# Pipe inspection rover with pan-and-tilt camera

**Who needs it, and why**
- Drain contractors and tank owners want to inspect culverts, sewers and tanks without sending a person in.
- A specialist maker sells it through dealers, who repair it with hand tools and stock parts.

**What it must do**
- Drive by radio with live video and no trailing cable, through 200 m of straight concrete pipe.
- Work in round pipes from 400 mm bore, and straddle 40 mm debris.
- Turn round on the spot in a space 600 mm across.
- Climb 25 degrees, and reach 0.6 m/s on the level.
- View the whole pipe wall, from straight down to straight up. The camera swings full circle in 6 s.
- Give 2,000 lm of steady light.
- Carry a 0.3 kg gas detector on standard action-camera fingers (3 mm, M5 screw).

**Conditions**
- Sewage, grit and 1 m of water for 30 minutes. It must float.
- 150 N lifting at either end, and 300 N on a recovery rope at the back.
- Mass 4 kg, ready to run.

**Power**
- The dealers' stock pack: 14.8 V, 5 Ah, 121 x 33 x 52 mm, with an XT60-pattern plug.
- 2 hours at a mean draw of 37 W.
- The pack is changed on site without tools, and power can be cut by hand from outside.

**Business**
- 100 a year, at a works cost below €4,000.
- The maker is a small robot workshop. It has no budget for moulds, and two fitters do all the assembly.

---

## What the pipe and the load ask for

I expect about 4.6 kg, or 4.9 kg with the gas detector. That is 48 N, or 12 N a wheel.

- **Slope:** 48 N x sin 25° x 0.07 m / 4 = 0.36 N m a wheel, plus seal and rolling drag.
- **Turning on the spot:** the tyres scrub sideways. At a friction of 0.8 each needs about 0.8 x 12 N x 88/116 x 0.07 m = 0.51 N m. This sizes the motors.
- **Shock:** three times the weight on one wheel, about 150 N.
- **Knock on the camera:** 50 N sideways, about the rover's own weight.

## Four wheels, with the bearings inside them

| Choice | Taken | Rejected |
|---|---|---|
| Running gear | Four driven wheels, steered by side speed | Tracks: more joints for grit. Steered wheels: more joints and seals |
| Wheel bearings | In carriers that reach into the rims | Beside the tyres: 52 mm wider |
| Hull | Sintered nylon | Aluminium: screens the aerials. Moulded: tooling |
| Battery | In a well on the deck, shut off from the hull | Inside: every change opens the water seal |
| Pan | Endless, on a slip ring | Stops and a cable loop: the operator must unwind it |

Tyres are 140 mm, on a 176 mm wheelbase and 232 mm track. The track exceeds the wheelbase, which keeps the scrub torque down. The rover is 301 mm wide, about 339 long and 280 high. In a 400 mm pipe it rides on its tyre shoulders, with about 60 mm above the top lamp. With the bearings beside the tyres, only about 25 mm would remain.

The geared motors are 70.3 mm long with encoder. Two lie tail to tail across the 156 mm hull, 5.4 mm apart. Each gives 0.6 N m rated and 100 rpm, which is 0.73 m/s free running.

## Keeping wheel loads out of the gearbox

A stub axle runs in two 10 x 19 x 5 bearings, centred 10 mm apart. The tyre's middle lies 21 mm outside the outer one, so 150 N loads that bearing with 150 x 31/10 = 465 N. The axle's weakest section there is 10 mm outside and 6.4 inside: 150 x 21 / 81.7 mm³ = 38.6 MPa. The motor's D-shaft only brings torque.

The carrier's spigot seals in the hull on an O-ring. A 2 mm cord in a 1.53 mm gap is squeezed 23 %, even if the flange is prised. The rim's hub shrouds the axle seal against grit.

An aluminium hub is bonded into each rim. Its sleeve stands 0.4 mm proud of the nylon web, so the wheel nut clamps only metal.

## Getting lamp heat out of a plastic hull

Five lamps give the light: four in the hull and one on the camera. Each hull lamp sheds about 2.3 W. Driving that through 3 mm of nylon over the lamp board's 154 mm² would take about 180 K. Instead, a bent 3 mm aluminium spreader leads it to a lug on the wheel carrier, whose flange and fins lie outside. The drop along the spreader is about 10 K. The camera and top lamp sit in an aluminium head that is its own heat sink.

## A turret that never unwinds

A hollow spindle turns in two 20 x 32 x 7 bearings in the deck. The 50 N knock at the tilt axis acts 96 mm above the upper one, which takes 530 N and the lower one 480 N.

A standard servo drives it through 30 and 80 teeth. Its 1.8 N m at stall becomes 4.8 N m before losses, and its 55 rpm becomes 124 degrees/s; 90 is used. An 18-way slip ring in the spindle's bore carries power, video and data. A ring encoder on the gear reads the angle.

A micro servo turns the head directly. If the head's 0.17 kg lay 20 mm off the axis, it would need 0.03 N m against 0.12 rated. Pegs stop it at 92 degrees each way, just past the controller's limit of 90. Neither axis has a brake.

## What 100 a year allows

A mould for the hull alone, at perhaps €40,000, would add €400 to each rover in the first year, a tenth of the cost aim. So the housings are sintered. Tyres, motors, servos and seals are stock items that dealers can buy.

| Pieces | Material | Process | What it asks of the shape |
|---|---|---|---|
| Hull, deck, yoke, its covers, bezel | PA12 | Laser-sintered, impregnated; hull and yoke bored | Wide screw holes for uneven shrinkage; fits machined afterwards |
| Rims, hood, small brackets | PA12 | Laser-sintered | Play round inserted parts |
| Carriers, pan housing | 6061 | Turned, then milled or drilled | Steps open to either end |
| Wheel hubs, camera head | 6061 | Milled | Corners a cutter can reach |
| Pan gear | 6061 | Turned, hobbed | Teeth open at the end |
| Axles | 420 stainless | Turned, broached; track hardened and ground | Undercut for the broach |
| Spindle, trunnions, spacers | 316 stainless | Turned; spindle's track ground | Cones to open the seal lips |
| Lamp spreaders; floor plate | 1050; 5052 | Laser-cut; spreaders bent | One thickness |
| Gaskets | Silicone sponge | Laser-cut | Flat seats with stops |
| Lamp windows | Polycarbonate | Cut from sheet | Flat bonded seat |

## Wires, assembly and service

The pack's plug is the stop: pulling it cuts everything. A 20 A fuse sits under the deck, about 40 mm of lead from its socket. Every lead from the deck has a loop, so the opened deck stands beside the hull still plugged in. A guard keeps leads off the pan gears.

1. Bed the floor plate, slide in the lamps with their spreaders, then fit the drives and screw each spreader to its lug.
2. Fit the radio and main board.
3. Build the head into the yoke, the turret into the deck, and the pan drive from below.
4. Plug in the deck, close it with 14 screws, and test the hull with 100 mbar of suction through its vent.
5. Fit the wheels, then battery and hood.

Two captive thumb screws free the pack. A drive comes off from outside once its wheel is off, the deck is open, its lead is unplugged and its spreader screw is out.

## Check against the brief

The boots on the pack's plugs, asked for below, are not yet in the model that follows. They hold up its release, as do the torque limit and wheel bearings named last, and the buyer's answers on view, mass and run time.

| Target | Verdict |
|---|---|
| 400 mm pipe | Met, about 60 mm above the lamp |
| 40 mm debris | Met under the hull, 50 mm; the rim guards beside the tyres hang to 17 mm |
| Turn within 600 mm | Space met, about 425 mm; 0.51 of 0.6 N m, scrub to be tested |
| 25 degrees | Torque met: 0.36 of 0.6 N m a wheel, which leaves 0.24 for seal and rolling drag; grip on wet concrete to be tested |
| 0.6 m/s | Met: 0.73 free running, and with 3.3 N m at stall it falls to 0.6 only at 0.6 N m a wheel |
| Camera view, circle in 6 s | Circle met, 4 s. The head tilts 90 degrees up and down, but the view straight down is missed: the hull hides the wall beneath it, which has to be viewed from further back. Does that slanting view satisfy the buyer, or is a second camera under the nose worth its mass and cost? |
| 2,000 lm steady | To be tested; 2,500 expected |
| 0.3 kg accessory | Fit met; the hold of its 34 x 30 mm adhesive base, wet and knocked, to be tested |
| 1 m of water | Missed: the pack and its plug lie outside the seal and get wet. Sewage across live contacts can heat and burn: the power and balance plugs each need a watertight boot, to be soaked with the pack at 1 m for 30 minutes. To be worked out is how a boot closes round the leads, and what it seals on at the socket: the flange leaves 1.5 mm before and behind the plug, and 0.9 mm to the screw heads beside it. The power plug must still come out by hand in one pull, boot and all, and the socket's dust flap must make room for it. The hull's own seals are to be tested |
| Floats | To be tested; the hull displaces about 4.2 litres, so it needs the air in its tyres |
| 150 N at either end | To be tested: the front handle lies nearly level, so 150 N x 25 mm / (2 x 84 mm³) gives 22 MPa at its roots, plus twist; FL/4 gives 19 behind, against about 45 |
| 300 N on the rope | To be tested: 27 MPa in the 8 mm tow bar with its ends built in |
| 4 kg | Missed, about 4.6 kg. The 0.6 kg over is more than the pack weighs, and I see no cheap way to save it: will the buyer take 4.6 kg? |
| 2 h at 37 W | To be tested: 74 Wh / 37 W = 2.0 h, so a worn pack falls short. Pack and draw are both given, so the buyer is asked: must a worn pack last 2 hours too, or may a spare be carried? |
| Stock pack, no tools, outside cut-off | Pack and tools met; the cut-off's pull with the boot on to be tested |
| 200 m of radio | To be tested |
| €4,000, two fitters | Not costed; sintered housings and stock drives, tyres and seals serve it. Prices for 100 sets and the fitters' hours are to be worked out |
| Repair by dealers | Not shown: motors, servos and main board unscrew, but bearings and seals are pressed in, and tyres, lamp boards and windows bonded. To be worked out is which of these hand tools can change, and which must be sold as built-up spares |

The weak spots are my own trades:

- The closely spaced wheel bearings dislike side blows: 100 N at the tread puts 700 N on each, near its static rating. How hard such blows get is to be worked out before release: at the 150 N of the shock above it would be 1,050 N, and the bearings would have to stand 15 mm apart to keep to 700.
- Peak motor torque, held by the current limit to 4 x 2 N m, exceeds the 48 N x 88 mm = 4.2 N m that holds the nose down. The controller therefore limits torque above 20 degrees of pitch, to 1 N m a wheel. That is still 4 N m in all, while the hold has sunk to 4.2 x cos 20° = 3.95 N m, and lower still as the weight lies above the axles. The limit must come down, perhaps to the rated 0.6 N m, and then needs proving at a step.
- Full lamp power is allowed for only 5 s a minute.

design.py (build123d, millimetres) builds the pieces and their assembly, and ends with product, the parts list, where each made piece names the folder of its shop programs. Its other words: bodies: what moves as one, the first standing still; joins: how the copies of a body hold; joints: a tree, each at 0 in the pose drawn; stops: copies that meet at the end of a range; couples: gears, screws, belts and cables; rolls: how it runs on the floor; cables: drawn only; order: each copy with the way it comes from, and how far; show: about six seconds of the product at work; along: threaded on before the wire is fixed; carries: the load of its use; yearly: how many are made in a year; spec: the ratings, loads, sizes and flows of such a product; drives: what moves each axis; tools: tool points with their payload. Part 1 of 4:

FILE: design.py
"""Roview 3 pipe inspection rover: four driven wheels on a sealed hull, and a pan-and-tilt camera. The nose points to -y; +x is its left side."""
import math

from build123d import *


# ---------------------------------------------------------------- stance
WHEELBASE, TRACK, TYRE_D, TYRE_W = 176, 232, 140, 69
AXLE_Z = TYRE_D / 2
CORNERS = [(1, -1), (-1, -1), (1, 1), (-1, 1)]  # front left, front right, rear left, rear right
PAN_Y, YOKE_Z, TILT_H = -29, 154.5, 80.5  # pan axis; the yoke's underside; tilt axis above that

# ---------------------------------------------------------------- fasteners in printed nylon
INSERT_D, INSERT_L, INSERT_HOLE_L, INSERT_BOSS_D = 4, 6, 7.5, 9  # M3 heat-set inserts
M2_CLEAR, M3_CLEAR, M3_SINK, ST22_CLEAR, ST22_PILOT, ST22_HEAD, ST29_PILOT = 2.4, 3.4, 6.72, 2.5, 1.8, 4.8, 2.4
PLAY = 0.2  # a side, round what is pushed into a printed pocket
SEAT_PRESS, SHAFT_PRESS, SHAFT_SLIDE, NYLON_PRESS = 0.01, 0.005, 0.014, 0.05  # bearing seats are M7, and k5 or g6; in bored nylon they are tighter, and a keeper holds the ring too
SPONGE_T, SPONGE_GAP = 2, 1.3  # small gaskets are squeezed 35 % when their cover lands on its stops
SEAL_WASHER = (3.6, 4.8, 7.5, 1)  # bonded seal M3: lip, steel ring inside and outside, thickness
M3_WASHER, M25_WASHER = (3.2, 7, 0.5), (2.7, 6, 0.5)
SCREW_SEAL = (2.2, 4.5, 0.5)  # a nylon washer under each screw that passes through a gasket of the turret or the head
TIE, TIE_HEAD, TIE_SADDLE = (8, 2.5, 1), (5, 4.7, 3.6), (12, 3)  # cable ties: bundle, width, thickness; their printed saddles' length and web
LEAD_D, LEAD_DROP = 3, 2  # the battery's pair inside the hull, and how far it lies from the middle of a tie

# ---------------------------------------------------------------- hull
HULL_W, HULL_L, WALL, HULL_EDGE_R = 156, 316, 3, 2.5
BELLY_Z, BELLY_L, CHIN_Z, BROW_Z, DECK_Z, CROWN_L = 50, 206, 119, 142, 150, 228
PROFILE_RADII = (12, 6, 3.5, 20)  # at belly, chin, brow and crown
DECK_L, RIM_W, RIM_T, SEAM_Z, DECK_UNDER_Z = 220, 10, 4, 138.6, 142  # the gasket lies between the last two
GASKET_T, STOP_D = 5, 6  # sponge, squeezed 32 % when the deck lands on its stops
DECK_SCREW_IN, DECK_SCREW_SEAT_Z = 4.5, 147.6
DECK_HOLE_D, DECK_HEAD_D, DECK_END_GAP = 3.8, 6.5, 0.6  # wide, as deck and hull shrink unequally in sintering
DECK_SCREW_X, DECK_SCREW_Y = HULL_W / 2 - DECK_SCREW_IN, DECK_L / 2 - DECK_SCREW_IN
DECK_SCREWS = [(s * DECK_SCREW_X, k * DECK_SCREW_Y / 2) for s in (1, -1) for k in range(-2, 3)] + [(s * DECK_SCREW_X / 3, e * DECK_SCREW_Y) for s in (1, -1) for e in (1, -1)]
SCOOP_W, SCOOP_Z, SCOOP_R = 92, 123, 5  # nose and tail are scooped out between the lamps
SCOOP_ANGLE = math.degrees(math.atan2(DECK_Z - SCOOP_Z, (HULL_L - CROWN_L) / 2))
CHIN_ANGLE = math.degrees(math.atan2(CHIN_Z - BELLY_Z, (HULL_L - BELLY_L) / 2))
TOW_Z, TOW_BOWL_R, TOW_DEPTH, TOW_BAR_D, TOW_BOW = 89, 20, 11, 8, 4  # rope pocket in the stern
RIB_Y, RIB_H, RIB_T = 30, 8, 2.5  # frames inside the hull
FLOOR_Z = BELLY_Z + WALL
FRONT_HANDLE = dict(span=56, leg=7, rise=18, d=9.5)
REAR_HANDLE = dict(span=76, leg=6, rise=21, d=11.5)
FRONT_HANDLE_AT, FRONT_HANDLE_DROOP, REAR_HANDLE_Y, HANDLE_BOSS_D, HANDLE_BOSS_L, BLEND_R = (0, -149.5, 113), 10, 138, 16, 6, 3

# ---------------------------------------------------------------- lamps (depths from the window's outer face)
LAMP_X, LAMP_Z, LAMP_SIDE, LAMP_CORNER_R, LAMP_PITCH, LAMP_APERTURE = 59, 130, 20, 2, 15, 12
PANE_T, LAMP_WALL, APERTURE_R, LAMP_HOLE_D, LAMP_PILOT_L = 2, 4.6, 4, 2.5, 7.2  # a window is bonded all round to a flat seat, and its screws' holes are blind
LAMP_BOARD, LAMP_BOARD_R, LAMP_BOARD_PLAY = (9.4, 16.4, 0.8), 2, 0.5  # it is thin, for its heat, and lies between the window's screws
LAMP_WIRE_X, LAMP_WIRE_Y, LAMP_WIRE_SLOT = 2, -6.2, (7.5, 3.5)  # the anode's pad lies toward -x, the cathode's toward +x
HULL_SINK_AT, TOP_SINK_AT = 8.3, 5.6  # the metal that a lamp's board is bonded to: a spreader's ear, or the head's shell
SPREADER_T, SPREADER_R, SPREADER_KNEE, SPREADER_EAR = 3, 4, 16, (9, 8.5)  # its first bend under the lamp's middle; the ear's reach inboard and upward
SPREADER_NECK, SPREADER_LEG, SPREADER_OUT, SPREADER_IN, SPREADER_HOLE_D = 14, 68, 12.5, 24, 3.8  # the leg's start and end behind the ear, and its reach toward the hull's side and middle
SPREADER_REST, SPREADER_REST_Y, SPREADER_REST_GAP = (27, 26, 2.5), 114, 0.3  # a shelf in the hull, on which a spreader lies until its drive is in

# ---------------------------------------------------------------- wheel drive (stations are distances from the hull's middle)
MOTOR_X, MOTOR_D, MOTOR_OFF, MOTOR_RING = 73, 37, 7, 31  # 37 mm spur gear motor: six M3 threads on a 31 mm circle
MOTOR_RECESS_D = MOTOR_D + 0.1
MOTOR_GEARS_L, MOTOR_CAN_D, MOTOR_CAN_L, MOTOR_ENCODER_L, MOTOR_BOSS_D, MOTOR_BOSS_L = 26.5, 34.5, 30.8, 13, 12, 6  # the heavy-duty type, with the long gearbox and the 5.5 A winding
MOTOR_SHAFT_D, MOTOR_SHAFT_FLAT, MOTOR_SHAFT_L, MOTOR_FLAT_L = 6, 5.5, 21, 12
MOTOR_THREADS = [(MOTOR_RING / 2 * math.cos(math.radians(a)), MOTOR_RING / 2 * math.sin(math.radians(a)) - MOTOR_OFF) for a in (210, 270, 330)]
SPIGOT_D, SPIGOT_OFF, SPIGOT_L, SPIGOT_BORE, SPIGOT_BOSS_D, SPIGOT_LEAD = 46, 9.5, 6, 46.06, 55, 1  # the hull is bored for each spigot, with a 30 degree lead-in
HEAT_LUG_W, HEAT_LUG_L, HEAT_LUG_H, HEAT_LUG_LEAD, HEAT_SCREW_X = 13, 12, 31, 0.8, 64.5  # it reaches into the hull over the gearbox, and the lamp's spreader is screwed to its top
CARRIER_RING, CARRIER_GROOVE_X, CARRIER_GROOVE_W = (43, 2), 74, 2.7  # it seals radially, squeezed 23 %, however the flange is prised
CARRIER_D, CARRIER_T, CARRIER_NOSE_D, CARRIER_END_X = 68, 3, 28, 107.3
CARRIER_SCREWS = [(27, -14), (-27, -14), (-12, 15), (12, 15)]  # two beside the spigot, and two below
FIN_X, FIN_PITCH, FIN_GAP, FIN_ROOT_D, FIN_GAPS = 83.5, 4, 2.5, 23, 4  # cooling fins, turned into the carrier's nose
SMALL_BEARING = (10, 19, 5, 12.9)  # 6800: bore, outside, width, inner ring
INNER_BEARING_X, OUTER_BEARING_X, SHOULDER_D = 82.5, 92.5, 17
SPACER_BORE, SPACER_COLLAR = 10.1, (16.8, 1.5)  # between the inner rings, it takes the push when the axle is pressed in; its collar centres it
AXLE_SEAL, AXLE_SEAL_X, AXLE_SHOULDER_D = (14, 24, 7), 100.3, 12  # a cone of 20 degrees leads from the shoulder to the seal's track
AXLE_START_X, HEX_X, HEX_END_X, AXLE_END_X, HEX_AF, AXLE_THREAD, AXLE_ROOT = 80.3, 108, 113, 127, 12, 6, 0.4  # the 12 mm hexagon of model-car wheels
HUB_X, HUB_AF, HUB_FLOOR, HUB_SLEEVE_D, HUB_BORE = 108.3, 22, 1.5, 12, 7  # an aluminium hub, bonded into the rim: the nut clamps it to the hexagon's end with 5 N m, and no nylon lies between
HUB_SLEEVE_L = 2.9  # longer than the rim's web and its glue line, so that the washer always lands on the sleeve
HUB_SOCKET_AF, HUB_RELIEF, HUB_LEAD, WHEEL_WASHER = 12.05, (2, 6.1), 0.6, (6.4, 18, 1.6)  # the reliefs in its socket's corners: across, and from the axis
AXLE_BORE_D, AXLE_BORE_FLAT, AXLE_MOUTH_L, AXLE_BORE_L, AXLE_PILOT_D, AXLE_PILOT_L = 6.05, 2.54, 2, 11, 5, 17
AXLE_RELIEF_D, AXLE_RELIEF_END = 6.4, 14.7  # the broach runs out into this undercut, where its chips break off
AXLE_CLIP = dict(groove=9.6, t=1, lug=3.3, back=1.8, hole=1.5, wide=3, gap=2.4)  # DIN 471, 10 x 1

# ---------------------------------------------------------------- wheel (about the tyre's middle plane)
TREAD_PITCHES, TREAD_H, TYRE_WALL, SIDEWALL_R, BEAD_D, BEAD_W, BEAD_T = 22, 2.7, 2, 54, 78, 26, 4
RIM_LIP_D, RIM_LIP_T, RIM_WALL, GUARD_D, GUARD_AT, HUB_D, HUB_WEB = 82, 1.5, 2, 106, -36, 33, 2.5
RIM_MOUTH_D, RIM_RIBS, RIM_RIB_T = 79, 6, 1.5
SHROUD_GAP, SHROUD_L = 0.75, 7  # the hub reaches over the carrier's nose, and flings the grit off before it gets to the seal
TREAD_BLOCKS = [  # along the rolling direction, and across from the centre rib
    [(-8, 3), (-2.5, 3), (1.5, 7), (-2, 10.5), (3, 15.5), (0, 18.5), (-8, 10.5), (-4.5, 7)],
    [(2, 3), (7, 3), (10, 6), (7.5, 8.5), (12, 13), (9.5, 15.5), (2.5, 8.5), (5, 6)],
    [(3, 19.5), (7, 16.5), (14, 25), (16.5, 31), (16.5, 36), (7.5, 36), (7.5, 30.5), (8, 27)]]

# ---------------------------------------------------------------- deck and battery
DECK_T, PLINTH_D, PLINTH_Z, PAN_HUB_D, PAN_HUB_Z = 3, 136, 153.5, 65, 144
BATTERY, BATTERY_AT = (121, 33, 52), (4.5, 71, 122)
WELL_PLAY, WELL_WALL, WELL_LIP_H = 0.5, 2, 2.5  # the well is shut off from the hull and has no drain: the pack is sealed, and water is tipped out
BATTERY_PAD, BATTERY_PAD_PITCH = (12, 20), 80  # cut from the middle of the deck's gasket, they press the pack against the hood
WELL_Z = BATTERY_AT[2] - (DECK_UNDER_Z - SEAM_Z)
BAR_Y, BAR_HALF, HOOD_T, HOOD_HALF, HOOD_END_Y, HOOD_SCREW_X = 42.5, 57, 3, 60, 90, 17
BAR_END_Y, HOOD_Z = BATTERY_AT[1] - BATTERY[1] / 2 - WELL_PLAY, BATTERY_AT[2] + BATTERY[2]
BAR_MID_Y = (BAR_Y + BAR_END_Y) / 2
BADGE, BADGE_RISE, PLUG_REST = (28, 4, 11), 7, (7, 7, 15)
NOTCH_W, NOTCH_Z = 22, 156  # in the bar, for a finger to lift the pack by its middle
KNOB, THUMB_WAIST, THUMB_THREAD, THUMB_RING = (12, 13), (3, 9), (4, 4.5), (3, 1.5)  # captive thumb screws: a rubber ring on the waist keeps each in the hood
THUMB_CLEAR, THUMB_WELL, THUMB_INSERT_D = 4.5, (7, 6), 5
POWER_X, POWER_FLANGE, POWER_BODY, PLUG_H = 43, (28, 11, 3.5), (16, 8, 14), 8  # XT60 panel socket
POWER_SCREW_X = 11  # its two screws take the plug's pull
FLAP, FLAP_TAB, FLAP_LEAN, FLAP_STRAP = (28, 6, 13), (15, 3), 12, (6.5, 2)  # the socket's dust flap stands open behind the plug
FLAP_TONGUE, FLAP_TONGUE_PITCH = (4, 3, 1.5), 19
FUSE_HOLDER, FUSE_X, FUSE_Z, FUSE_LEAD_DOWN, FUSE_TAB, FUSE_SCREW_Y = (22, 8, 14), 15, 139, 5, (9, 2), -9  # under the deck, where the live lead leaves the socket's potting
FUSE, FUSE_SUNK, FUSE_BLADE, FUSE_PITCH = (10.9, 3.8, 8.8), 2.5, (2.8, 0.8, 7.5), 8.1  # mini blade fuse, ISO 8820-3 type F
DECK_TIE_AT, HULL_TIE_AT = (-16, 43, 136), (69, 40, 101)  # the battery's pair is tied at both ends of its loop
MOUNT_Y, FINGER_T, FINGER_GAP, FINGER_R, FINGER_H = 71, 3, 3.2, 7.5, 19  # action-camera fingers for an M5 screw
BALANCE_PLUG, BALANCE_AT = (18, 8, 15), (69, 91.5, 163)
VENT_AT = (-58, 28)

# ---------------------------------------------------------------- pan unit
PAN_BEARING, PAN_SEAL, PAN_SEAL_Z = (20, 32, 7, 23.8), (25, 35, 7), 154.7  # 6804; the seal stands proud of the plinth, roofed by the spindle's flange
HOUSING_D, HOUSING_FLANGE_D, HOUSING_FLANGE_T, HOUSING_SCREW_R, PAN_SHOULDER_D = 41, 63, 3, 27.5, 29
HOUSING_RING, HOUSING_RING_SEAT = (HOUSING_D, 2.5), (48, 2)
UPPER_BEARING_Z, LOWER_BEARING_Z = 135.5, 125.5
SPINDLE_FLANGE_D, SPINDLE_FLANGE_T, SPINDLE_SCREW_R, SPINDLE_PILOT_D, SPINDLE_PILOT_L, SPINDLE_BORE = 45, 3, 17.5, 18, 3, 13.5
SPINDLE_HOLLOW_D, SPINDLE_HOLLOW_Z = 16, 121  # above the gear's seat its bore is wider
SPINDLE_SINK, SPINDLE_PAD_D, SPINDLE_SHOULDER_D, SPINDLE_CONE_L = 4, 52, 22.5, 4  # its flange lies up in the yoke; a cone of 17 degrees leads from the shoulder to the seal's track
SPINDLE_END_D, SPINDLE_STEP_Z, SPINDLE_END_Z, SPINDLE_FLAT, SPINDLE_FLAT_L = 18, 119, 106, 8.2, 6
SPINDLE_CLIP = dict(groove=19, t=1.2, lug=4, back=2.6, hole=2, wide=4, gap=3.6)  # DIN 471, 20 x 1.2
FLANGE_Z, YOKE_RING = YOKE_Z + SPINDLE_SINK, (22, 2)
MODULE, PAN_TEETH, PINION_TEETH, BACKLASH = 0.8, 80, 30, 0.08
GEAR_Z, GEAR_W, GEAR_HUB_D, SET_SCREW_Z, PINION_W = 105.5, 5, 32, 115, 6
GEAR_HOLES, GEAR_HOLE_D, GEAR_HOLE_R = 8, 11, 22.5  # they lighten its web
PAN_SERVO = dict(length=40.4, width=20, ears=54.5, ear_t=2.5, pitch=49.5, across=10, hole=4.4, up=10, down=26.7, axis=10.1, collar=13, collar_h=1.6, spline=5.9, teeth=25, spline_h=3.8, screw=3)  # its wide holes let the mesh be set
PAN_SERVO_Y, PAN_SERVO_Z, PINION_SOCKET_L = PAN_Y + MODULE * (PAN_TEETH + PINION_TEETH) / 2, 123, 3.4
SERVO_BOOT, SERVO_LEAD_AT, SERVO_LEAD_SLOT = (2, 6, 3), 5, 4.2  # the lead leaves the case's end through a boot, and rides up a slot in the post
CODE_RING_D, CODE_RING_T, READER, READER_Z, READER_SCREW_R, READER_PITCH = 44, 2, (26, 20, 3.5), 117, 38, 12
SLIP_RING = dict(d=12.5, length=26, flange=28, flange_t=2, screw_r=11.5, stub=8, stub_l=7, flats=5, flats_l=5)  # its case turns with the gear, inside the spindle; a fork holds its stub
SLIP_RING_TAP_L, FORK_Z, FORK_T, FORK_W, FORK_POST_R, FORK_POST, FORK_PITCH = 6.5, 97.5, 3, 12, 41, (16, 8), 9
GEAR_GUARD_T, GEAR_GUARD_WALL, GEAR_GUARD_GAP, GEAR_GUARD_TOP_Z, GEAR_GUARD_EYE_D, GEAR_GUARD_POST_R = 1.5, 1.2, 1.5, 118, 30, 63.5  # a pan under both gears keeps every lead off their teeth
GEAR_GUARD_Z = FORK_Z + FORK_T

# ---------------------------------------------------------------- yoke (heights from its underside)
YOKE_W, YOKE_SWING_D, ARM_R, ARM_GAP, ARM_EDGE_R, YOKE_SEAM_X = 134, 140, 31, 64, 6, 46.6
APRON_Y, APRON_LIP, CREASE_H, STRIP_W, STRIP_TOP, SADDLE_H = 63, 4, 37.5, 48, (10, 52), 51
SADDLE_ROWS = [(0, 33, SADDLE_H, 9), (14, 33.2, 47.6, 12), (24, 34, 40.2, 18), (29, 36, 35.8, 23), (33, 40, 32, 28)]  # y, half width, floor, corner
COLLAR_D, COLLAR_X, ARM_WALL_X, COVER_T = 38, 27, 37.2, 2
COVER_SEAM_X, COVER_SEAM = 56, (0.6, 0.4)  # the second line round each arm, and down the apron
PRISE_NOTCH, PRISE_NOTCH_AT = (4, 0.6, 10.5), (47.3, 3.5)  # across the cover's joint, at the apron's rim: wide, deep, high
CAP_SCREW, CAP_SEAT_H, CAP_BOSS_D = (34, -22), 14, 9  # the seam and the screw of each arm's bearing cap, which is printed as one with the arm
TURRET_BOARD, TURRET_BOARD_X, TURRET_BOARD_H, TURRET_BOARD_PITCH = (40, 32, 1.6), 41, 49, 33  # in the right arm: every lead of the turret plugs into it
TURRET_SOCKETS = {"slip ring": (-8, -11.5), "slip ring video": (9, -11.5), "tilt servo": (-6, -2), "data socket": (6, -2), "top lamp": (-13, 10), "range finder": (-2.5, 10), "camera": (10, 10)}
COVER_SCREW_IN, COVER_BOSS_D, COVER_STOP_D, LONG_SEAT_X, SHORT_SEAT_X = 3.8, 8.4, 4.4, 59.5, 53.5
COVER_HOLE_D, COVER_HEAD_D = 2.7, 5  # wide, as cover and yoke shrink unequally in sintering; the sealing washer still covers the hole
ARM_SCREW_Y = ARM_R - COVER_SCREW_IN
COVER_LONG = [(s * y, h) for s in (1, -1) for y, h in [(ARM_SCREW_Y * math.sqrt(0.5), TILT_H + ARM_SCREW_Y * math.sqrt(0.5)), (ARM_SCREW_Y, TILT_H), (ARM_SCREW_Y, 63.5), (ARM_SCREW_Y, 51), (ARM_SCREW_Y, 37), (16, 5)]]
COVER_SHORT = [(s * 40, h) for s in (1, -1) for h in (22.5, 5)]
PORT_H, PORT_Y, PORT_BOSS_D, PORT_THREAD, PORT_WALL, PORT_CAP_D, PORT_CAP_AT, PORT_CAP_L, PORT_NUT_AF = 31, -37, 27, 13, 4, 21, 5, 10, 16  # capped data socket

# ---------------------------------------------------------------- tilt joint (stations from the head's middle)
TILT_BEARING_X, TILT_SEAL, TILT_SEAL_X, COLLAR_BORE = ARM_WALL_X - SMALL_BEARING[2], (12, 18, 3), 28.7, 13
TRUNNION_IN_X, TRUNNION_NOSE_D, TRUNNION_FLAT, TRUNNION_FLAT_X, TRUNNION_CONE_X, TRUNNION_BORE, TRUNNION_SPLINE_L = 20.5, 10, 4.4, 23.3, 26.1, 6.8, 3.5  # the idler's bore passes the head's plugs
TRUNNION_RING, TRUNNION_GROOVE_X, TRUNNION_GROOVE_W, TRUNNION_GROOVE_D = (8, 1), 23.9, 1.4, 8.5  # it lies behind the flats, and meets only the lead-in of the head's bore
TRUNNION_HOLE, TRUNNION_LEAD, HEAD_FLOAT = (TRUNNION_NOSE_D + 0.04, 2 * TRUNNION_FLAT + 0.04), 0.8, 0.2  # in the head's ends: across, and between its flats; a 30 degree lead-in; end play
STOP_R, STOP_PEG, STOP_GROOVE, STOP_AT = 15.5, (4, 2), (4.8, 1.8), 92  # a peg on each collar runs in a groove of the head, and stops it just beyond the controller's limits
TILT_SERVO = dict(length=22.8, width=12.2, ears=32.3, ear_t=2.5, pitch=27.8, across=0, hole=2.3, up=6.8, down=15.9, axis=6.1, collar=11.6, collar_h=4, spline=4.8, teeth=21, spline_h=3, screw=2)
TILT_SERVO_X, CRADLE_T, CRADLE_SCREW_Y, SPLINE_DEPTH = 48.3, 2.5, 14, 0.3

# ---------------------------------------------------------------- camera head (about the tilt axis)
BARREL_D, BARREL_W, BARREL_EDGE_R, HEAD_JOINT_Y = 41, 53, 1, -8
BEZEL, BEZEL_FRONT_T, WINDOW, WINDOW_R, BEZEL_SCREW_AT = (51, 36, 14), 2, (31, 24), 2.5, (21.6, 11.8)
GLASS, GLASS_R, BEZEL_STOP, BEZEL_PILOT_L = (35, 28, 1.5), 5, 4, 10  # round corners leave the gasket 3 mm wide inside each screw; its stops are the bezel's four corners
TOWER_W, TOWER_H, TOWER_BACK_Y, TOWER_CORNER_R, TOWER_FLARE_R, TOWER_ROOT_R, TOP_LAMP_H = 23.4, 44, 6, 3, 8, 3, 32
SPINE_W, SPINE_TAPER, SPINE_FOOT = (12, 17), (25, 32), 36  # behind the tower: its widths, the heights between which it widens, and the angle at which it meets the barrel
CAMERA_X, CAMERA_SIDE, LENS_D, FINDER_X, FINDER, FINDER_LENS_D, FINDER_PITCH = 5.5, 19, 15, -10.5, (8, 17, 9), 6.5, 9
HEAD_ROOM, HEAD_FLOOR_Y, CAMERA_BOSS, CAMERA_BOSS_Y = (41, 29, 13), 11.5, (16, 5), 5.3
GAP_PAD, GAP_PAD_T, GAP_PAD_GAP, BEZEL_BORE_D, TRAY_PLAY = (14, 14, 4), 3, 2.3, 4.6, 0.3  # a soft pad takes the camera's heat to the boss, and presses it forward
SENSOR_FACE_Y, SENSOR_BACK_Y, LENS_L, BEZEL_SEAT_Y = -12, 4, 5.5, -1.5
TOP_WIRE_SLOT_L, TOP_WIRE_HOLE = 3, dict(d=5.2, lean=40, h=25.5, length=25)  # from the top lamp down into the head, wide enough for its plug
TOP_WIRE_BUSH, TOP_WIRE_BUSH_AT = (2, TOP_WIRE_HOLE["d"], 6), 14  # it grips the lamp's two wires, so that their solder joints take no pull

# ---------------------------------------------------------------- electronics on the hull's floor
BOARD, BOARD_Y, BOARD_Z, BOARD_HOLES, BOARD_HOLE_D, BOARD_CORNER_R = (124, 84, 1.6), -22, 62, (114, 74), 3.2, 3
FLOOR_PLATE, FLOOR_PLATE_Y, POST_D = (130, 110, 1.5), 11, 7  # bonded to the belly, it spreads the radio's heat
FLOOR_BOND, FLOOR_PIP_D, FLOOR_PIPS = 0.5, 6, (70, 70)  # four pips on the floor set the thickness of its elastic bond, in which nylon and aluminium grow unequally
FLOOR_PLATE_Z = FLOOR_Z + FLOOR_BOND
RADIO, RADIO_Y, RADIO_Z, RADIO_HOLES, RADIO_EAR_T = (62, 36, 16), 45, FLOOR_PLATE_Z + FLOOR_PLATE[2], (74, 26), 2
AERIAL, AERIAL_DOWN = (80, 12, 0.5), 11  # down the scoops from the crown; afloat, the water stands at z = 116
SOCKET_H = 6  # keyed upright sockets, placed from the board's middle
SOCKETS = {"battery": (50, 21), "encoder": (50, -9), "pan servo": (50, -20), "radio": (-50, 20), "turret": (-7, 3),
           **{f"motor {k}": (s * 19, e * 35.5) for k, (s, e) in enumerate(CORNERS, 1)},
           **{f"lamp {k}": (s * 48.5, e * 35) for k, (s, e) in enumerate(CORNERS, 1)}}

BASE = (Align.CENTER, Align.CENTER, Align.MIN)
HANG = (Align.CENTER, Align.CENTER, Align.MAX)
CUT = Mode.SUBTRACT
LEAD_SLOPE = math.tan(math.radians(30))  # of the lead-in that an O-ring enters


def polar(r, angle):
    return r * math.cos(math.radians(angle)), r * math.sin(math.radians(angle))


def grid(dx, dy):
    return [(s * dx / 2, e * dy / 2) for s, e in CORNERS]


def frame(origin, z_dir, x_dir=None):
    return Location(Plane(origin=origin, z_dir=z_dir, x_dir=x_dir))


def half_section(points):
    """The face that a turned piece is revolved from: (radius, z)."""
    with BuildSketch(Plane.XZ) as section:
        with BuildLine():
            Polyline(*points, close=True)
        make_face()
    return section.sketch


def both_sides(points):
    """A half outline, closed by its mirror image."""
    return [*points, *[(-u, v) for u, v in reversed(points)]]


# ---------------------------------------------------------------- frames that the pieces share
DRIVES = [frame((0, e * WHEELBASE / 2, AXLE_Z), (s, 0, 0), (0, -s, 0)) for s, e in CORNERS]  # z outward, -y up
HULL_LAMPS = [frame((s * LAMP_X, e * HULL_L / 2, LAMP_Z), (0, e, 0), (-e, 0, 0)) for s, e in CORNERS]  # z along the beam, y up
PAN = Pos(0, PAN_Y, 0)
YOKE = PAN * Pos(0, 0, YOKE_Z)
HEAD = YOKE * Pos(0, 0, TILT_H)
TOP_LAMP = frame((0, HEAD_JOINT_Y, TOP_LAMP_H), (0, -1, 0), (1, 0, 0))  # on the head
LAMPS = [*HULL_LAMPS, HEAD * TOP_LAMP]
SINKS = [lamp * Pos(0, 0, -depth) for lamp, depth in zip(LAMPS, [*4 * [HULL_SINK_AT], TOP_SINK_AT])]
LAMP_BOARDS = [*[sink * Rot(0, 0, 180) for sink in SINKS[:4]], SINKS[4]]  # in the hull the wires leave at the top, and the heat at the bottom
INBOARD = [s * e for s, e in CORNERS]  # along each hull lamp's x
SPREADER_DROP = LAMP_Z - AXLE_Z - HEAT_LUG_H  # from the lamp's middle to its leg's underside
SPREADER_BENDS = (90 - CHIN_ANGLE, CHIN_ANGLE)  # between them it follows the chin
SPREADER_HEEL = SPREADER_T - (SPREADER_DROP - SPREADER_KNEE) / math.tan(math.radians(CHIN_ANGLE))  # the second bend, from the ear's back
SPREADER_SCREW = (LAMP_X - HEAT_SCREW_X, (WHEELBASE - HULL_L) / 2 + HULL_SINK_AT + SPREADER_T)  # inboard, and from the ear's back
SPREADER_SEATS = [drive * frame((0, -HEAT_LUG_H - SPREADER_T, HEAT_SCREW_X), (0, -1, 0)) for drive in DRIVES]  # z up
ARMS = [frame((0, 0, 0), (s, 0, 0), (0, 0, 1)) for s in (1, -1)]  # on the tilt axis: z outward, x up
SIDES = [Rot(0, 0, 0), Rot(0, 0, 180)]
FRONT_GRIP = frame(FRONT_HANDLE_AT, (0, *polar(-1, FRONT_HANDLE_DROOP)), (1, 0, 0))
REAR_GRIP = frame((0, REAR_HANDLE_Y, SCOOP_Z + (HULL_L / 2 - REAR_HANDLE_Y) * math.tan(math.radians(SCOOP_ANGLE))), (0, *polar(1, 90 - SCOOP_ANGLE)), (1, 0, 0)) * Pos(0, 0, -1)
FEET = [grip * Pos(s * size["span"] / 2, 0, 0) for grip, size in ((FRONT_GRIP, FRONT_HANDLE), (REAR_GRIP, REAR_HANDLE)) for s in (1, -1)]
TOW = frame((0, BELLY_L / 2 + (TOW_Z - BELLY_Z) / math.tan(math.radians(CHIN_ANGLE)), TOW_Z), (0, *polar(1, CHIN_ANGLE - 90)), (1, 0, 0))
AERIALS = [frame((0, e * CROWN_L / 2, DECK_Z), (0, *polar(-1, 90 - e * SCOOP_ANGLE)), (1, 0, 0)) * Pos(0, -e * AERIAL_DOWN, WALL) for e in (-1, 1)]
CARRIER_SEATS = [drive * Pos(x, y, HULL_W / 2) for drive in DRIVES for x, y in CARRIER_SCREWS]
PAN_SERVO_AT = frame((0, PAN_SERVO_Y, PAN_SERVO_Z), (0, 0, -1), (1, 0, 0))
TILT_SERVO_AT = HEAD * frame((TILT_SERVO_X, 0, 0), (-1, 0, 0), (0, 0, 1))
PORT = frame((0, PORT_Y, PORT_H), (0, -1, 0), (1, 0, 0))  # on the yoke
TURRET_BOARD_AT = frame((-TURRET_BOARD_X, 0, TURRET_BOARD_H), (-1, 0, 0), (0, -1, 0))  # on the yoke: z outward, y up
POWER_AT = Pos(POWER_X, BAR_MID_Y - 0.3, HOOD_Z + HOOD_T)
FUSE_AT = Pos(FUSE_X, BAR_END_Y - WELL_WALL - FUSE_HOLDER[1] / 2, FUSE_Z)  # its back lies on the well's wall
TIES = [frame(DECK_TIE_AT, (0, 0, 1), (0, 1, 0)), frame(HULL_TIE_AT, (1, 0, 0), (0, 0, -1))]  # the leads run along y; z points to the saddle's root
CAP_SCREWS = [(s * CAP_SCREW[0], CAP_SCREW[1], TILT_H + CAP_SEAT_H) for s in (1, -1)]  # on the yoke
DOWNWARD = Rot(180, 0, 0)
HOUSING_SCREWS = [polar(HOUSING_SCREW_R, 45 + 90 * k) for k in range(4)]
SPINDLE_SCREWS = [polar(SPINDLE_SCREW_R, 45 + 90 * k) for k in range(4)]
BOARD_SCREWS = [(x, BOARD_Y + y) for x, y in grid(*BOARD_HOLES)]
RADIO_SCREWS = [(x, RADIO_Y + y) for x, y in grid(*RADIO_HOLES)]
READER_SCREWS = [(READER_SCREW_R, s * READER_PITCH / 2) for s in (1, -1)]
SLIP_RING_SCREWS = [polar(SLIP_RING["screw_r"], 120 * k) for k in range(3)]
FORK_SCREWS = [(s * FORK_PITCH / 2, -FORK_POST_R) for s in (1, -1)]
POWER_SCREWS = [(s * POWER_SCREW_X, 0) for s in (1, -1)]
THUMB_SCREWS = [(s * HOOD_SCREW_X, BAR_MID_Y) for s in (1, -1)]
TURRET_BOARD_SCREWS = [(s * TURRET_BOARD_PITCH / 2, 0) for s in (1, -1)]
LAMP_SCREWS = grid(LAMP_PITCH, LAMP_PITCH)
BEZEL_SCREWS = grid(2 * BEZEL_SCREW_AT[0], 2 * BEZEL_SCREW_AT[1])


def servo_holes(servo):
    middle = servo["axis"] - servo["length"] / 2
    return sorted({(middle + x, y + 0) for x, y in grid(servo["pitch"], servo["across"])})


# ================================================================ hull and deck
def hull_profile(inset=0):
    with BuildSketch(Plane.YZ) as profile:
        Polygon(*both_sides([(BELLY_L / 2, BELLY_Z), (HULL_L / 2, CHIN_Z), (HULL_L / 2, BROW_Z), (CROWN_L / 2, DECK_Z)]), align=None)
        if inset:
            offset(amount=-inset, kind=Kind.INTERSECTION)
        else:
            for z, radius in zip((BELLY_Z, CHIN_Z, BROW_Z, DECK_Z), PROFILE_RADII):
                fillet([v for v in profile.vertices() if abs(v.Y - z) < 1e-6], radius)
    return profile.sketch


def scoop(grow=0):
    """Between the tail's lamps; the nose has the same."""
    drop = grow / math.cos(math.radians(SCOOP_ANGLE))
    run, rise = polar(10, SCOOP_ANGLE)
    with BuildPart() as hollow:
        with BuildSketch(Plane.YZ):
            Polygon((CROWN_L / 2 - run, DECK_Z + rise - drop), (HULL_L / 2 + run, SCOOP_Z - rise - drop), (HULL_L / 2 + run, DECK_Z + 15), (CROWN_L / 2 - run, DECK_Z + 15), align=None)
        extrude(amount=SCOOP_W / 2 + grow, both=True)
        fillet(hollow.edges().group_by(Axis.Y)[1].sort_by(Axis.Z)[:2], SCOOP_R + grow)
    return hollow.part


def bow_handle(span, leg, rise, d):
    with BuildPart() as handle:
        with BuildLine(Plane.XZ) as bow:
            EllipticalCenterArc((0, leg), span / 2, rise, start_angle=0, arc_size=180)
        with BuildSketch(Plane.XY.offset(leg)):
            with Locations((span / 2, 0)):
                Circle(d / 2)
        sweep(path=bow.line)
        with Locations((span / 2, 0, leg), (-span / 2, 0, leg)):
            Cylinder(d / 2, leg + HANDLE_BOSS_L - 1, align=HANG)
    return handle.part


def tie_saddle(reach):
    """A cable tie goes through its web and round its bar, and draws two leads against the bar's flat."""
    bundle, wide, thick = TIE
    with BuildPart() as saddle:
        with BuildSketch(Plane.XZ):
            Circle(bundle / 2)
            with Locations((0, LEAD_D / 2 - LEAD_DROP)):
                Rectangle(bundle, bundle, align=(Align.CENTER, Align.MAX), mode=CUT)
            Rectangle(TIE_SADDLE[1], reach, align=(Align.CENTER, Align.MIN))
        extrude(amount=TIE_SADDLE[0] / 2, both=True)
        with BuildSketch(Plane.XZ):
            Rectangle(bundle, bundle / 2 + thick + 1, align=(Align.CENTER, Align.MIN))
            Circle(bundle / 2, mode=CUT)
        extrude(amount=(wide + 1) / 2, both=True, mode=CUT)
    return saddle.part


def hull_skin():
    """The outside, with the two handles and the tow bar that are printed on it."""
    mouth = math.sqrt(TOW_BOWL_R**2 - (TOW_BOWL_R - TOW_DEPTH) ** 2)
    with BuildPart() as skin:
        extrude(hull_profile(), amount=HULL_W / 2, both=True)
        fillet([e for f in skin.faces().filter_by(Axis.X) for e in f.edges()], HULL_EDGE_R)
        with Locations(*SIDES):
            add(scoop(), mode=CUT)
        fillet(skin.edges(Select.NEW), HULL_EDGE_R)
        with Locations(TOW * Pos(0, 0, TOW_BOWL_R - TOW_DEPTH)):
            Sphere(TOW_BOWL_R, mode=CUT)
        fillet(skin.edges(Select.NEW), BLEND_R)
        for grip, size in ((FRONT_GRIP, FRONT_HANDLE), (REAR_GRIP, REAR_HANDLE)):
            add(grip * bow_handle(**size))
            fillet(skin.edges(Select.NEW), BLEND_R)
        with BuildLine(Plane(TOW * Rot(90, 0, 0))) as bar:
            ThreePointArc((-mouth - 0.5, -TOW_BAR_D / 2), (0, TOW_BOW), (mouth + 0.5, -TOW_BAR_D / 2))
        with BuildSketch(Plane(origin=bar.line @ 0, z_dir=bar.line % 0)):
            Circle(TOW_BAR_D / 2)
        sweep(path=bar.line)
    return skin.part


def hull_room():
    slot = LAMP_BOARD[0] + 2 * LAMP_BOARD_PLAY
    with BuildPart() as room:
        extrude(hull_profile(WALL), amount=HULL_W / 2 - WALL, both=True)
        with Locations(*SIDES):
            add(scoop(WALL), mode=CUT)
        with Locations((0, 0, SEAM_Z - RIM_T)):
            Box(HULL_W, DECK_L + 2 * WALL, 30, align=BASE, mode=CUT)  # the rim that carries the gasket
        with Locations(*[(x, y, SEAM_Z - INSERT_HOLE_L - 2) for x, y in DECK_SCREWS]):
            Cylinder(INSERT_BOSS_D / 2, INSERT_HOLE_L, align=BASE, mode=CUT)
        with BuildSketch(Plane.XY.offset(SEAM_Z - 12)):
            RectangleRounded(HULL_W - 2 * RIM_W, DECK_L - 2 * RIM_W, 4)
        extrude(amount=30)
        with BuildSketch(*[Plane.XZ.offset(e * RIB_Y) for e in (1, -1)]):  # side frames
            with Locations(*[(s * (HULL_W / 2 - WALL), (FLOOR_Z + SEAM_Z - RIM_T) / 2) for s in (1, -1)]):
                Rectangle(RIB_H, SEAM_Z - RIM_T - FLOOR_Z)
        extrude(amount=RIB_T / 2, both=True, mode=CUT)
        with Locations(*[drive * Pos(0, -SPIGOT_OFF, HULL_W / 2 - SPIGOT_L) for drive in DRIVES]):
            Cylinder(SPIGOT_BOSS_D / 2, SPIGOT_L, align=BASE, mode=CUT)
        with Locations(*CARRIER_SEATS):
            Cylinder(INSERT_BOSS_D / 2, INSERT_HOLE_L + 2, align=HANG, mode=CUT)
        with Locations(*HULL_LAMPS):
            Box(LAMP_SIDE + 4, LAMP_SIDE + 8, LAMP_WALL, align=HANG, mode=CUT)
            with GridLocations(slot + 6, 0, 2, 1):  # cheeks that take the window's screws, guide the board between them and stop the spreader's ear
                Box(6, LAMP_SIDE + 8, HULL_SINK_AT, align=HANG, mode=CUT)
        with Locations(*[(s * (HULL_W / 2 - WALL - SPREADER_REST[0] / 2), e * (SPREADER_REST_Y + SPREADER_REST[1] / 2), LAMP_Z - SPREADER_DROP - SPREADER_REST_GAP) for s, e in CORNERS]):
            Box(*SPREADER_REST, align=HANG, mode=CUT)
        add(TIES[1] * tie_saddle(HULL_W / 2 - HULL_TIE_AT[0]), mode=CUT)
        with Locations(*FEET):
            Cylinder(HANDLE_BOSS_D / 2, 2 * HANDLE_BOSS_L, mode=CUT)
        with Locations(TOW * Pos(0, 0, TOW_BOWL_R - TOW_DEPTH)):
            Sphere(TOW_BOWL_R + WALL, mode=CUT)
        with Locations(*[(x, y, BELLY_Z) for x, y in BOARD_SCREWS]):
            Cylinder(POST_D / 2, BOARD_Z - BELLY_Z, align=BASE, mode=CUT)
        with Locations(*[(x, FLOOR_PLATE_Y + y, BELLY_Z) for x, y in grid(*FLOOR_PIPS)]):
            Cylinder(FLOOR_PIP_D / 2, FLOOR_PLATE_Z - BELLY_Z, align=BASE, mode=CUT)
    return room.part


def make_hull():
    with BuildPart() as hull:
        add(hull_skin())
        with Locations((0, 0, SEAM_Z)):
            Box(HULL_W + 2, DECK_L + 2 * DECK_END_GAP, 20, align=BASE, mode=CUT)  # the deck lies between nose and tail
        add(hull_room(), mode=CUT)
        with Locations(*[drive * Pos(0, -SPIGOT_OFF, HULL_W / 2) for drive in DRIVES]):
            Cylinder(SPIGOT_BORE / 2, SPIGOT_L + 1, align=HANG, mode=CUT)
            Cone(SPIGOT_BORE / 2, SPIGOT_BORE / 2 + SPIGOT_LEAD * LEAD_SLOPE, SPIGOT_LEAD, align=HANG, mode=CUT)
        with Locations(*CARRIER_SEATS, *[Pos(x, y, SEAM_Z) for x, y in DECK_SCREWS]):
            Cylinder(INSERT_D / 2, INSERT_HOLE_L, align=HANG, mode=CUT)
        with BuildSketch(*[Plane(lamp) for lamp in HULL_LAMPS]):
            RectangleRounded(LAMP_SIDE + 2 * PLAY, LAMP_SIDE + 2 * PLAY, LAMP_CORNER_R)
        extrude(amount=-PANE_T, mode=CUT)
        with BuildSketch(*[Plane(lamp) for lamp in HULL_LAMPS]):
            RectangleRounded(LAMP_APERTURE, LAMP_APERTURE, APERTURE_R)
        extrude(amount=-LAMP_WALL, mode=CUT)
        with Locations(*[lamp * Pos(x, y, 0) for lamp in HULL_LAMPS for x, y in LAMP_SCREWS]):
            Cylinder(ST22_PILOT / 2, LAMP_PILOT_L, align=HANG, mode=CUT)
        with Locations(*[(x, y, BOARD_Z) for x, y in BOARD_SCREWS]):
            Cylinder(ST29_PILOT / 2, 9, align=HANG, mode=CUT)
    return hull.part


def make_floor_plate():
    with BuildPart() as plate:
        with BuildSketch():
            with Locations((0, FLOOR_PLATE_Y)):
                RectangleRounded(*FLOOR_PLATE[:2], 5)
            with Locations(*BOARD_SCREWS[2:]):
                Circle(POST_D / 2 + 2 * PLAY, mode=CUT)  # the board's rear posts place it
            with Locations(*RADIO_SCREWS):
                Circle(1.5, mode=CUT)  # for clinch studs M3
        extrude(amount=FLOOR_PLATE[2])
    return plate.part


def make_deck_gasket():
    with BuildPart() as gasket:
        with BuildSketch():
            RectangleRounded(HULL_W, DECK_L, 1)
            RectangleRounded(HULL_W - 2 * RIM_W, DECK_L - 2 * RIM_W, 4, mode=CUT)
            with Locations(*DECK_SCREWS):
                Circle(STOP_D / 2, mode=CUT)
        extrude(amount=GASKET_T)
    return gasket.part


def make_deck():
    well = (BATTERY[0] + 2 * WELL_PLAY, BATTERY[1] + 2 * WELL_PLAY)
    servo_ends, guard_seat = sorted({x for x, _ in servo_holes(PAN_SERVO)}), GEAR_GUARD_Z + GEAR_GUARD_T
    with BuildPart() as deck:
        with Locations((0, 0, DECK_UNDER_Z)):
            Box(HULL_W, DECK_L, DECK_Z - DECK_UNDER_Z, align=BASE)
        fillet(deck.edges().filter_by(Axis.Y).group_by(Axis.Z)[-1], HULL_EDGE_R)
        with Locations(PAN * Pos(0, 0, DECK_Z)):
            Cylinder(PLINTH_D / 2, PLINTH_Z - DECK_Z, align=BASE)
        chamfer(deck.edges().group_by(Axis.Z)[-1], 0.6)
        with BuildSketch(Plane.XY.offset(DECK_UNDER_Z)):
            RectangleRounded(HULL_W - 2 * RIM_W - 1, DECK_L - 2 * RIM_W - 1, 4)
        extrude(amount=DECK_Z - DECK_T - DECK_UNDER_Z, mode=CUT)
        with Locations(PAN * Pos(0, 0, DECK_UNDER_Z)):
            Cylinder(PLINTH_D / 2 - WALL, PLINTH_Z - DECK_T - DECK_UNDER_Z, align=BASE, mode=CUT)
        with BuildSketch(Plane.XY.offset(PAN_HUB_Z)):  # ribs under the plinth
            with Locations(PAN):
                Rectangle(PLINTH_D - 2, RIB_T)
                Rectangle(RIB_T, PLINTH_D / 2 - 1, align=(Align.CENTER, Align.MAX))
        extrude(amount=PLINTH_Z - DECK_T - PAN_HUB_Z + 0.5)
        with Locations(PAN * Pos(0, 0, PAN_HUB_Z)):
            Cylinder(PAN_HUB_D / 2, PLINTH_Z - PAN_HUB_Z, align=BASE)
        with Locations(*[(x + math.copysign(0.1, x), PAN_SERVO_Y, PAN_SERVO_Z) for x in servo_ends]):
            Box(8.5, PAN_SERVO["width"], PLINTH_Z - DECK_T - PAN_SERVO_Z, align=BASE)  # posts for the pan servo
        with Locations((PAN_SERVO["axis"], PAN_SERVO_Y, PAN_SERVO_Z)):  # its lead and boot ride up these slots
            for long, wide in ((10, SERVO_LEAD_SLOT), (SERVO_BOOT[0] + 2 * PLAY, SERVO_BOOT[1] + 4 * PLAY)):
                Box(long, wide, PAN_SERVO["down"] - 2, align=(Align.MIN, Align.CENTER, Align.MIN), mode=CUT)
        with Locations(PAN * Pos(READER_SCREW_R, 0, READER_Z)):
            Box(8, READER[1], PLINTH_Z - DECK_T - READER_Z, align=BASE)  # post for the encoder's reader
        with Locations(PAN * Pos(0, -FORK_POST_R, guard_seat)):
            Box(*FORK_POST, PLINTH_Z - DECK_T - guard_seat, align=BASE)  # post for the gear guard and the slip ring's fork
        with Locations(PAN * Pos(0, GEAR_GUARD_POST_R, guard_seat)):
            Cylinder(POST_D / 2, PLINTH_Z - DECK_T - guard_seat, align=BASE)  # the guard's rear post
        with Locations(FUSE_AT * Pos(0, FUSE_SCREW_Y, 0)):
            Cylinder(POST_D / 2, DECK_Z - 1 - FUSE_Z, align=BASE)  # boss for the fuse holder
            Cylinder(ST29_PILOT / 2, 8.5, align=BASE, mode=CUT)
        add(TIES[0] * tie_saddle(DECK_Z - 1 - DECK_TIE_AT[2]))
        with BuildSketch(Plane.XY.offset(WELL_Z - WELL_WALL)):
            with Locations(BATTERY_AT[:2]):
                RectangleRounded(well[0] + 2 * WELL_WALL, well[1] + 2 * WELL_WALL, 4)
        extrude(amount=DECK_Z + WELL_LIP_H - WELL_Z + WELL_WALL)
        with BuildSketch(Plane.XY.offset(DECK_Z)):  # the bar in front of the battery
            with Locations((0, BAR_MID_Y)):
                RectangleRounded(2 * BAR_HALF, BAR_END_Y - BAR_Y, 3)
        extrude(amount=HOOD_Z - DECK_Z)
        with BuildSketch(Plane.XY.offset(HOOD_Z)):
            with Locations((POWER_X, BAR_MID_Y)):
                RectangleRounded(POWER_FLANGE[0], BAR_END_Y - BAR_Y, 3)
        extrude(amount=HOOD_T)
        with BuildSketch(Plane.XY.offset(WELL_Z)):
            with Locations(BATTERY_AT[:2]):
                RectangleRounded(*well, 2)
        extrude(amount=HOOD_Z + HOOD_T - WELL_Z, mode=CUT)
        with Locations(POWER_AT):
            Box(POWER_BODY[0] + 2 * PLAY, POWER_BODY[1] + PLAY, HOOD_Z + HOOD_T - DECK_Z + DECK_T, align=HANG, mode=CUT)  # the power socket is potted in here
            with Locations(*POWER_SCREWS):
                Cylinder(ST22_PILOT / 2, 7.5, align=HANG, mode=CUT)
        with Locations((-POWER_X + 2, BAR_MID_Y - 0.3, DECK_Z - DECK_T)):
            Box(26, 7, HOOD_Z - DECK_Z, align=BASE, mode=CUT)  # cored out from below
        with BuildSketch(Plane.XZ.offset(-BAR_Y)) as notch:
            with Locations((0, NOTCH_Z)):
                Rectangle(NOTCH_W, HOOD_Z - NOTCH_Z, align=(Align.CENTER, Align.MIN))
            fillet(notch.vertices().group_by(Axis.Y)[0], 6)
        extrude(amount=BAR_Y - BAR_END_Y, mode=CUT)
        with Locations(PAN):
            Cylinder(HOUSING_D / 2 + PLAY, PLINTH_Z, align=BASE, mode=CUT)
            Cylinder(HOUSING_RING_SEAT[0] / 2, PAN_HUB_Z + HOUSING_RING_SEAT[1], align=BASE, mode=CUT)
            with Locations(*[(x, y, PAN_HUB_Z) for x, y in HOUSING_SCREWS]):
                Cylinder(INSERT_D / 2, INSERT_HOLE_L, align=BASE, mode=CUT)
            with Locations(*[(x, y, READER_Z) for x, y in READER_SCREWS], *[(x, y, guard_seat) for x, y in [*FORK_SCREWS, (0, GEAR_GUARD_POST_R)]]):
                Cylinder(ST29_PILOT / 2, 9.5, align=BASE, mode=CUT)
        with Locations(*[(x, PAN_SERVO_Y + y, PAN_SERVO_Z) for x, y in servo_holes(PAN_SERVO)]):
            Cylinder(ST29_PILOT / 2, 9, align=BASE, mode=CUT)
        with Locations(*[(x, y, HOOD_Z) for x, y in THUMB_SCREWS]):
            Cylinder(THUMB_WELL[0] / 2, THUMB_WELL[1], align=HANG, mode=CUT)
            Cylinder(THUMB_INSERT_D / 2, THUMB_WELL[1] + INSERT_HOLE_L, align=HANG, mode=CUT)
        with Locations(*[(x, y, SEAM_Z) for x, y in DECK_SCREWS]):
            Cylinder(STOP_D / 2, DECK_UNDER_Z - SEAM_Z, align=BASE)  # stops that limit the gasket's squeeze
            Cylinder(DECK_HOLE_D / 2, 20, align=BASE, mode=CUT)
            with Locations((0, 0, DECK_SCREW_SEAT_Z - SEAM_Z)):
                Cylinder(DECK_HEAD_D / 2, 5, align=BASE, mode=CUT)
        with Locations((*VENT_AT, DECK_Z)):
            Cylinder(3.15, 10, mode=CUT)
    return deck.part


def make_battery_pad():
    with BuildPart() as pad:
        with BuildSketch():
            RectangleRounded(*BATTERY_PAD, 2)
        extrude(amount=GASKET_T)
    return pad.part

def make_battery_hood():
    """Origin on the underside of its top."""
    with BuildPart() as hood:
        with BuildSketch():
            with Locations((0, (BAR_Y + HOOD_END_Y) / 2)):
                RectangleRounded(2 * HOOD_HALF, HOOD_END_Y - BAR_Y, 3)
        extrude(amount=HOOD_T)
        extrude(hood.faces().sort_by(Axis.Z)[0], amount=HOOD_Z - DECK_Z - WELL_LIP_H - 0.5)
        chamfer(hood.edges().group_by(Axis.Z)[-1], 0.8)
        with Locations((-BAR_HALF - 0.5, HOOD_END_Y - WELL_WALL, 0)):  # only the right end wall and the rear wall hang down
            Box(150, 100, 40, align=(Align.MIN, Align.MAX, Align.MAX), mode=CUT)
        with Locations((POWER_X - POWER_FLANGE[0] / 2 - 0.5, BAR_END_Y + 0.5, 0)):
            Box(50, 20, 20, align=(Align.MIN, Align.MAX, Align.CENTER), mode=CUT)  # round the power socket
        with BuildSketch(Plane.XZ.offset(-HOOD_END_Y + WELL_WALL)):  # the tab that carries the badge
            with Locations((0, HOOD_T + BADGE_RISE - BADGE[2] / 2)):
                RectangleRounded(BADGE[0], BADGE[2], 2)
        extrude(amount=-BADGE[1])
        with BuildSketch(Plane.XZ.offset(-HOOD_END_Y + WELL_WALL)):  # the block that the balance plug is parked against
            with Locations((BALANCE_AT[0] - BALANCE_PLUG[0] / 2 - 0.5, 0)):
                RectangleRounded(PLUG_REST[0], PLUG_REST[2], 1, align=(Align.MAX, Align.MAX))
        extrude(amount=-PLUG_REST[1])
        with Locations(*THUMB_SCREWS):
            Cylinder(THUMB_CLEAR / 2, 4 * HOOD_T, mode=CUT)
    return hood.part


# ================================================================ lamps
def make_lamp_window():
    with BuildPart() as window:
        with BuildSketch():
            RectangleRounded(LAMP_SIDE, LAMP_SIDE, LAMP_CORNER_R)
            with Locations(*LAMP_SCREWS):
                Circle(LAMP_HOLE_D / 2, mode=CUT)
        extrude(amount=PANE_T)
    return window.part


def make_lamp_board():
    with BuildPart() as board:
        with BuildSketch():
            RectangleRounded(*LAMP_BOARD[:2], LAMP_BOARD_R)
        extrude(amount=LAMP_BOARD[2])
    return board.part


def spreader_notch():
    """The lamp's wires are laid into it from above."""
    with BuildSketch() as notch:
        with Locations((0, -LAMP_WIRE_Y - LAMP_WIRE_SLOT[1] / 2)):
            RectangleRounded(LAMP_WIRE_SLOT[0], SPREADER_EAR[1], 1.5, align=(Align.CENTER, Align.MIN))
    return notch.sketch


def make_lamp_spreader():
    """An ear that carries the lamp's board, and a leg that takes its heat to the wheel's carrier, and so out of the hull; +x is inboard."""
    (ear_in, ear_h), (first, second) = SPREADER_EAR, (SPREADER_T * math.tan(math.radians(angle / 2)) for angle in SPREADER_BENDS)
    outer = [(-SPREADER_KNEE, SPREADER_T), (-SPREADER_DROP, SPREADER_HEEL)]
    inner = [(SPREADER_T - SPREADER_DROP, SPREADER_HEEL - second), (first - SPREADER_KNEE, 0)]
    with BuildPart() as plate:
        with BuildSketch(Plane.YZ.offset(-SPREADER_OUT)) as bent:
            Polygon((ear_h, 0), (ear_h, SPREADER_T), *outer, (-SPREADER_DROP, -SPREADER_NECK - 3), (SPREADER_T - SPREADER_DROP, -SPREADER_NECK - 3), *inner, align=None)
            for corners, radius in ((outer, SPREADER_R + SPREADER_T), (inner, SPREADER_R)):
                fillet([bent.vertices().sort_by_distance(corner)[0] for corner in corners], radius)
        extrude(amount=SPREADER_OUT + ear_in)
        with BuildSketch(Plane.XZ.offset(SPREADER_DROP - SPREADER_T)):
            with Locations((-SPREADER_OUT, -SPREADER_NECK)):
                RectangleRounded(SPREADER_IN + SPREADER_OUT, SPREADER_LEG - SPREADER_NECK, 3, align=(Align.MIN, Align.MAX))
            with Locations(SPREADER_SCREW):
                Circle(SPREADER_HOLE_D / 2, mode=CUT)
        extrude(amount=SPREADER_T)
        extrude(spreader_notch(), amount=SPREADER_T, mode=CUT)
    return plate.part


def make_mirrored_lamp_spreader():
    turned = mirror(make_lamp_spreader(), Plane.YZ)
    with BuildPart() as plate:
        add(turned)
    return plate.part


# ================================================================ wheel drive
def carrier_lines():
    """Outside and bore as turned, from the motor's end; z = 0 lies on the hull's side."""
    end, seat, seal = CARRIER_END_X - HULL_W / 2, (SMALL_BEARING[1] - SEAT_PRESS) / 2, AXLE_SEAL[1] / 2
    inner, outer = INNER_BEARING_X + SMALL_BEARING[2] - HULL_W / 2, OUTER_BEARING_X - HULL_W / 2
    step, nose, rim = AXLE_SEAL_X - HULL_W / 2, CARRIER_NOSE_D / 2, CARRIER_D / 2
    outside = [(rim - 0.4, 0), (rim, 0.4), (rim, CARRIER_T - 0.4), (rim - 0.4, CARRIER_T), (nose + 1, CARRIER_T), (nose, CARRIER_T + 1), (nose, end - 0.8), (nose - 0.8, end)]
    bore = [(seat + 0.3, -SPIGOT_L), (seat + 0.3, MOTOR_X - HULL_W / 2), (seat, MOTOR_X - HULL_W / 2 + 0.6), (seat, inner), (SHOULDER_D / 2, inner), (SHOULDER_D / 2, outer), (seat, outer), (seat, step - 0.4), (seat + 0.4, step), (seal, step), (seal, end - 0.8), (seal + 0.3, end)]
    return outside, bore


def fin_gaps():
    """Where each groove between the fins starts; z = 0 lies on the hull's side."""
    return [FIN_X - HULL_W / 2 + k * FIN_PITCH for k in range(FIN_GAPS)]


def make_carrier():
    """It carries a wheel and its motor, and is the outside heat sink of the lamp beside it."""
    outside, bore = carrier_lines()
    with BuildPart() as carrier:
        revolve(half_section([(0, 0), *outside, (0, outside[-1][1])]))
        with BuildSketch(*[Plane.XY.offset(z) for z in fin_gaps()]):
            Circle(CARRIER_NOSE_D / 2 + 1)
            Circle(FIN_ROOT_D / 2, mode=CUT)
        extrude(amount=FIN_GAP, mode=CUT)
        with Locations((0, -SPIGOT_OFF, 0)):
            Cylinder(SPIGOT_D / 2, SPIGOT_L, align=HANG)
        chamfer(carrier.edges().group_by(Axis.Z)[0], 0.4)
        with Locations((0, -HEAT_LUG_H, -SPIGOT_L)):
            Box(HEAT_LUG_W, HEAT_LUG_W, HEAT_LUG_L, align=(Align.CENTER, Align.MIN, Align.MAX))
        chamfer(carrier.edges().group_by(Axis.Z)[0].sort_by(Axis.Y)[0], HEAT_LUG_LEAD)  # lifts the spreader off its shelf
        with Locations((0, -MOTOR_OFF, MOTOR_X - HULL_W / 2)):
            Cylinder(MOTOR_RECESS_D / 2, SPIGOT_L + HEAT_LUG_L, align=HANG, mode=CUT)  # centres the gearbox
        with Locations(frame((0, -HEAT_LUG_H, HEAT_SCREW_X - HULL_W / 2), (0, 1, 0))):
            Cylinder(1.5, HEAT_LUG_W, align=BASE, mode=CUT)  # tapped M3
        with BuildSketch(Plane.XY.offset(CARRIER_GROOVE_X - HULL_W / 2)):  # O-ring groove
            with Locations((0, -SPIGOT_OFF)):
                Circle(SPIGOT_D / 2 + 1)
                Circle(CARRIER_RING[0] / 2, mode=CUT)
        extrude(amount=CARRIER_GROOVE_W, mode=CUT)
        revolve(half_section([(0, bore[0][1]), *bore, (0, bore[-1][1])]), mode=CUT)
        with Locations(*CARRIER_SCREWS, *MOTOR_THREADS):
            Cylinder(M3_CLEAR / 2, 4 * SPIGOT_L, mode=CUT)
    return carrier.part


def spacer_line():
    """The outside as turned, with the collar in the middle."""
    tube, collar, length = SMALL_BEARING[3] / 2, SPACER_COLLAR[0] / 2, OUTER_BEARING_X - INNER_BEARING_X - SMALL_BEARING[2]
    start, end = (length - SPACER_COLLAR[1]) / 2, (length + SPACER_COLLAR[1]) / 2
    return [(tube, 0), (tube, start), (collar, start), (collar, end), (tube, end), (tube, length)]


def make_bearing_spacer():
    line, bore = spacer_line(), SPACER_BORE / 2
    with BuildPart() as spacer:
        revolve(half_section([*line, (bore + 0.3, line[-1][1]), (bore, line[-1][1] - 0.3), (bore, 0.3), (bore + 0.3, 0)]))
    return spacer.part
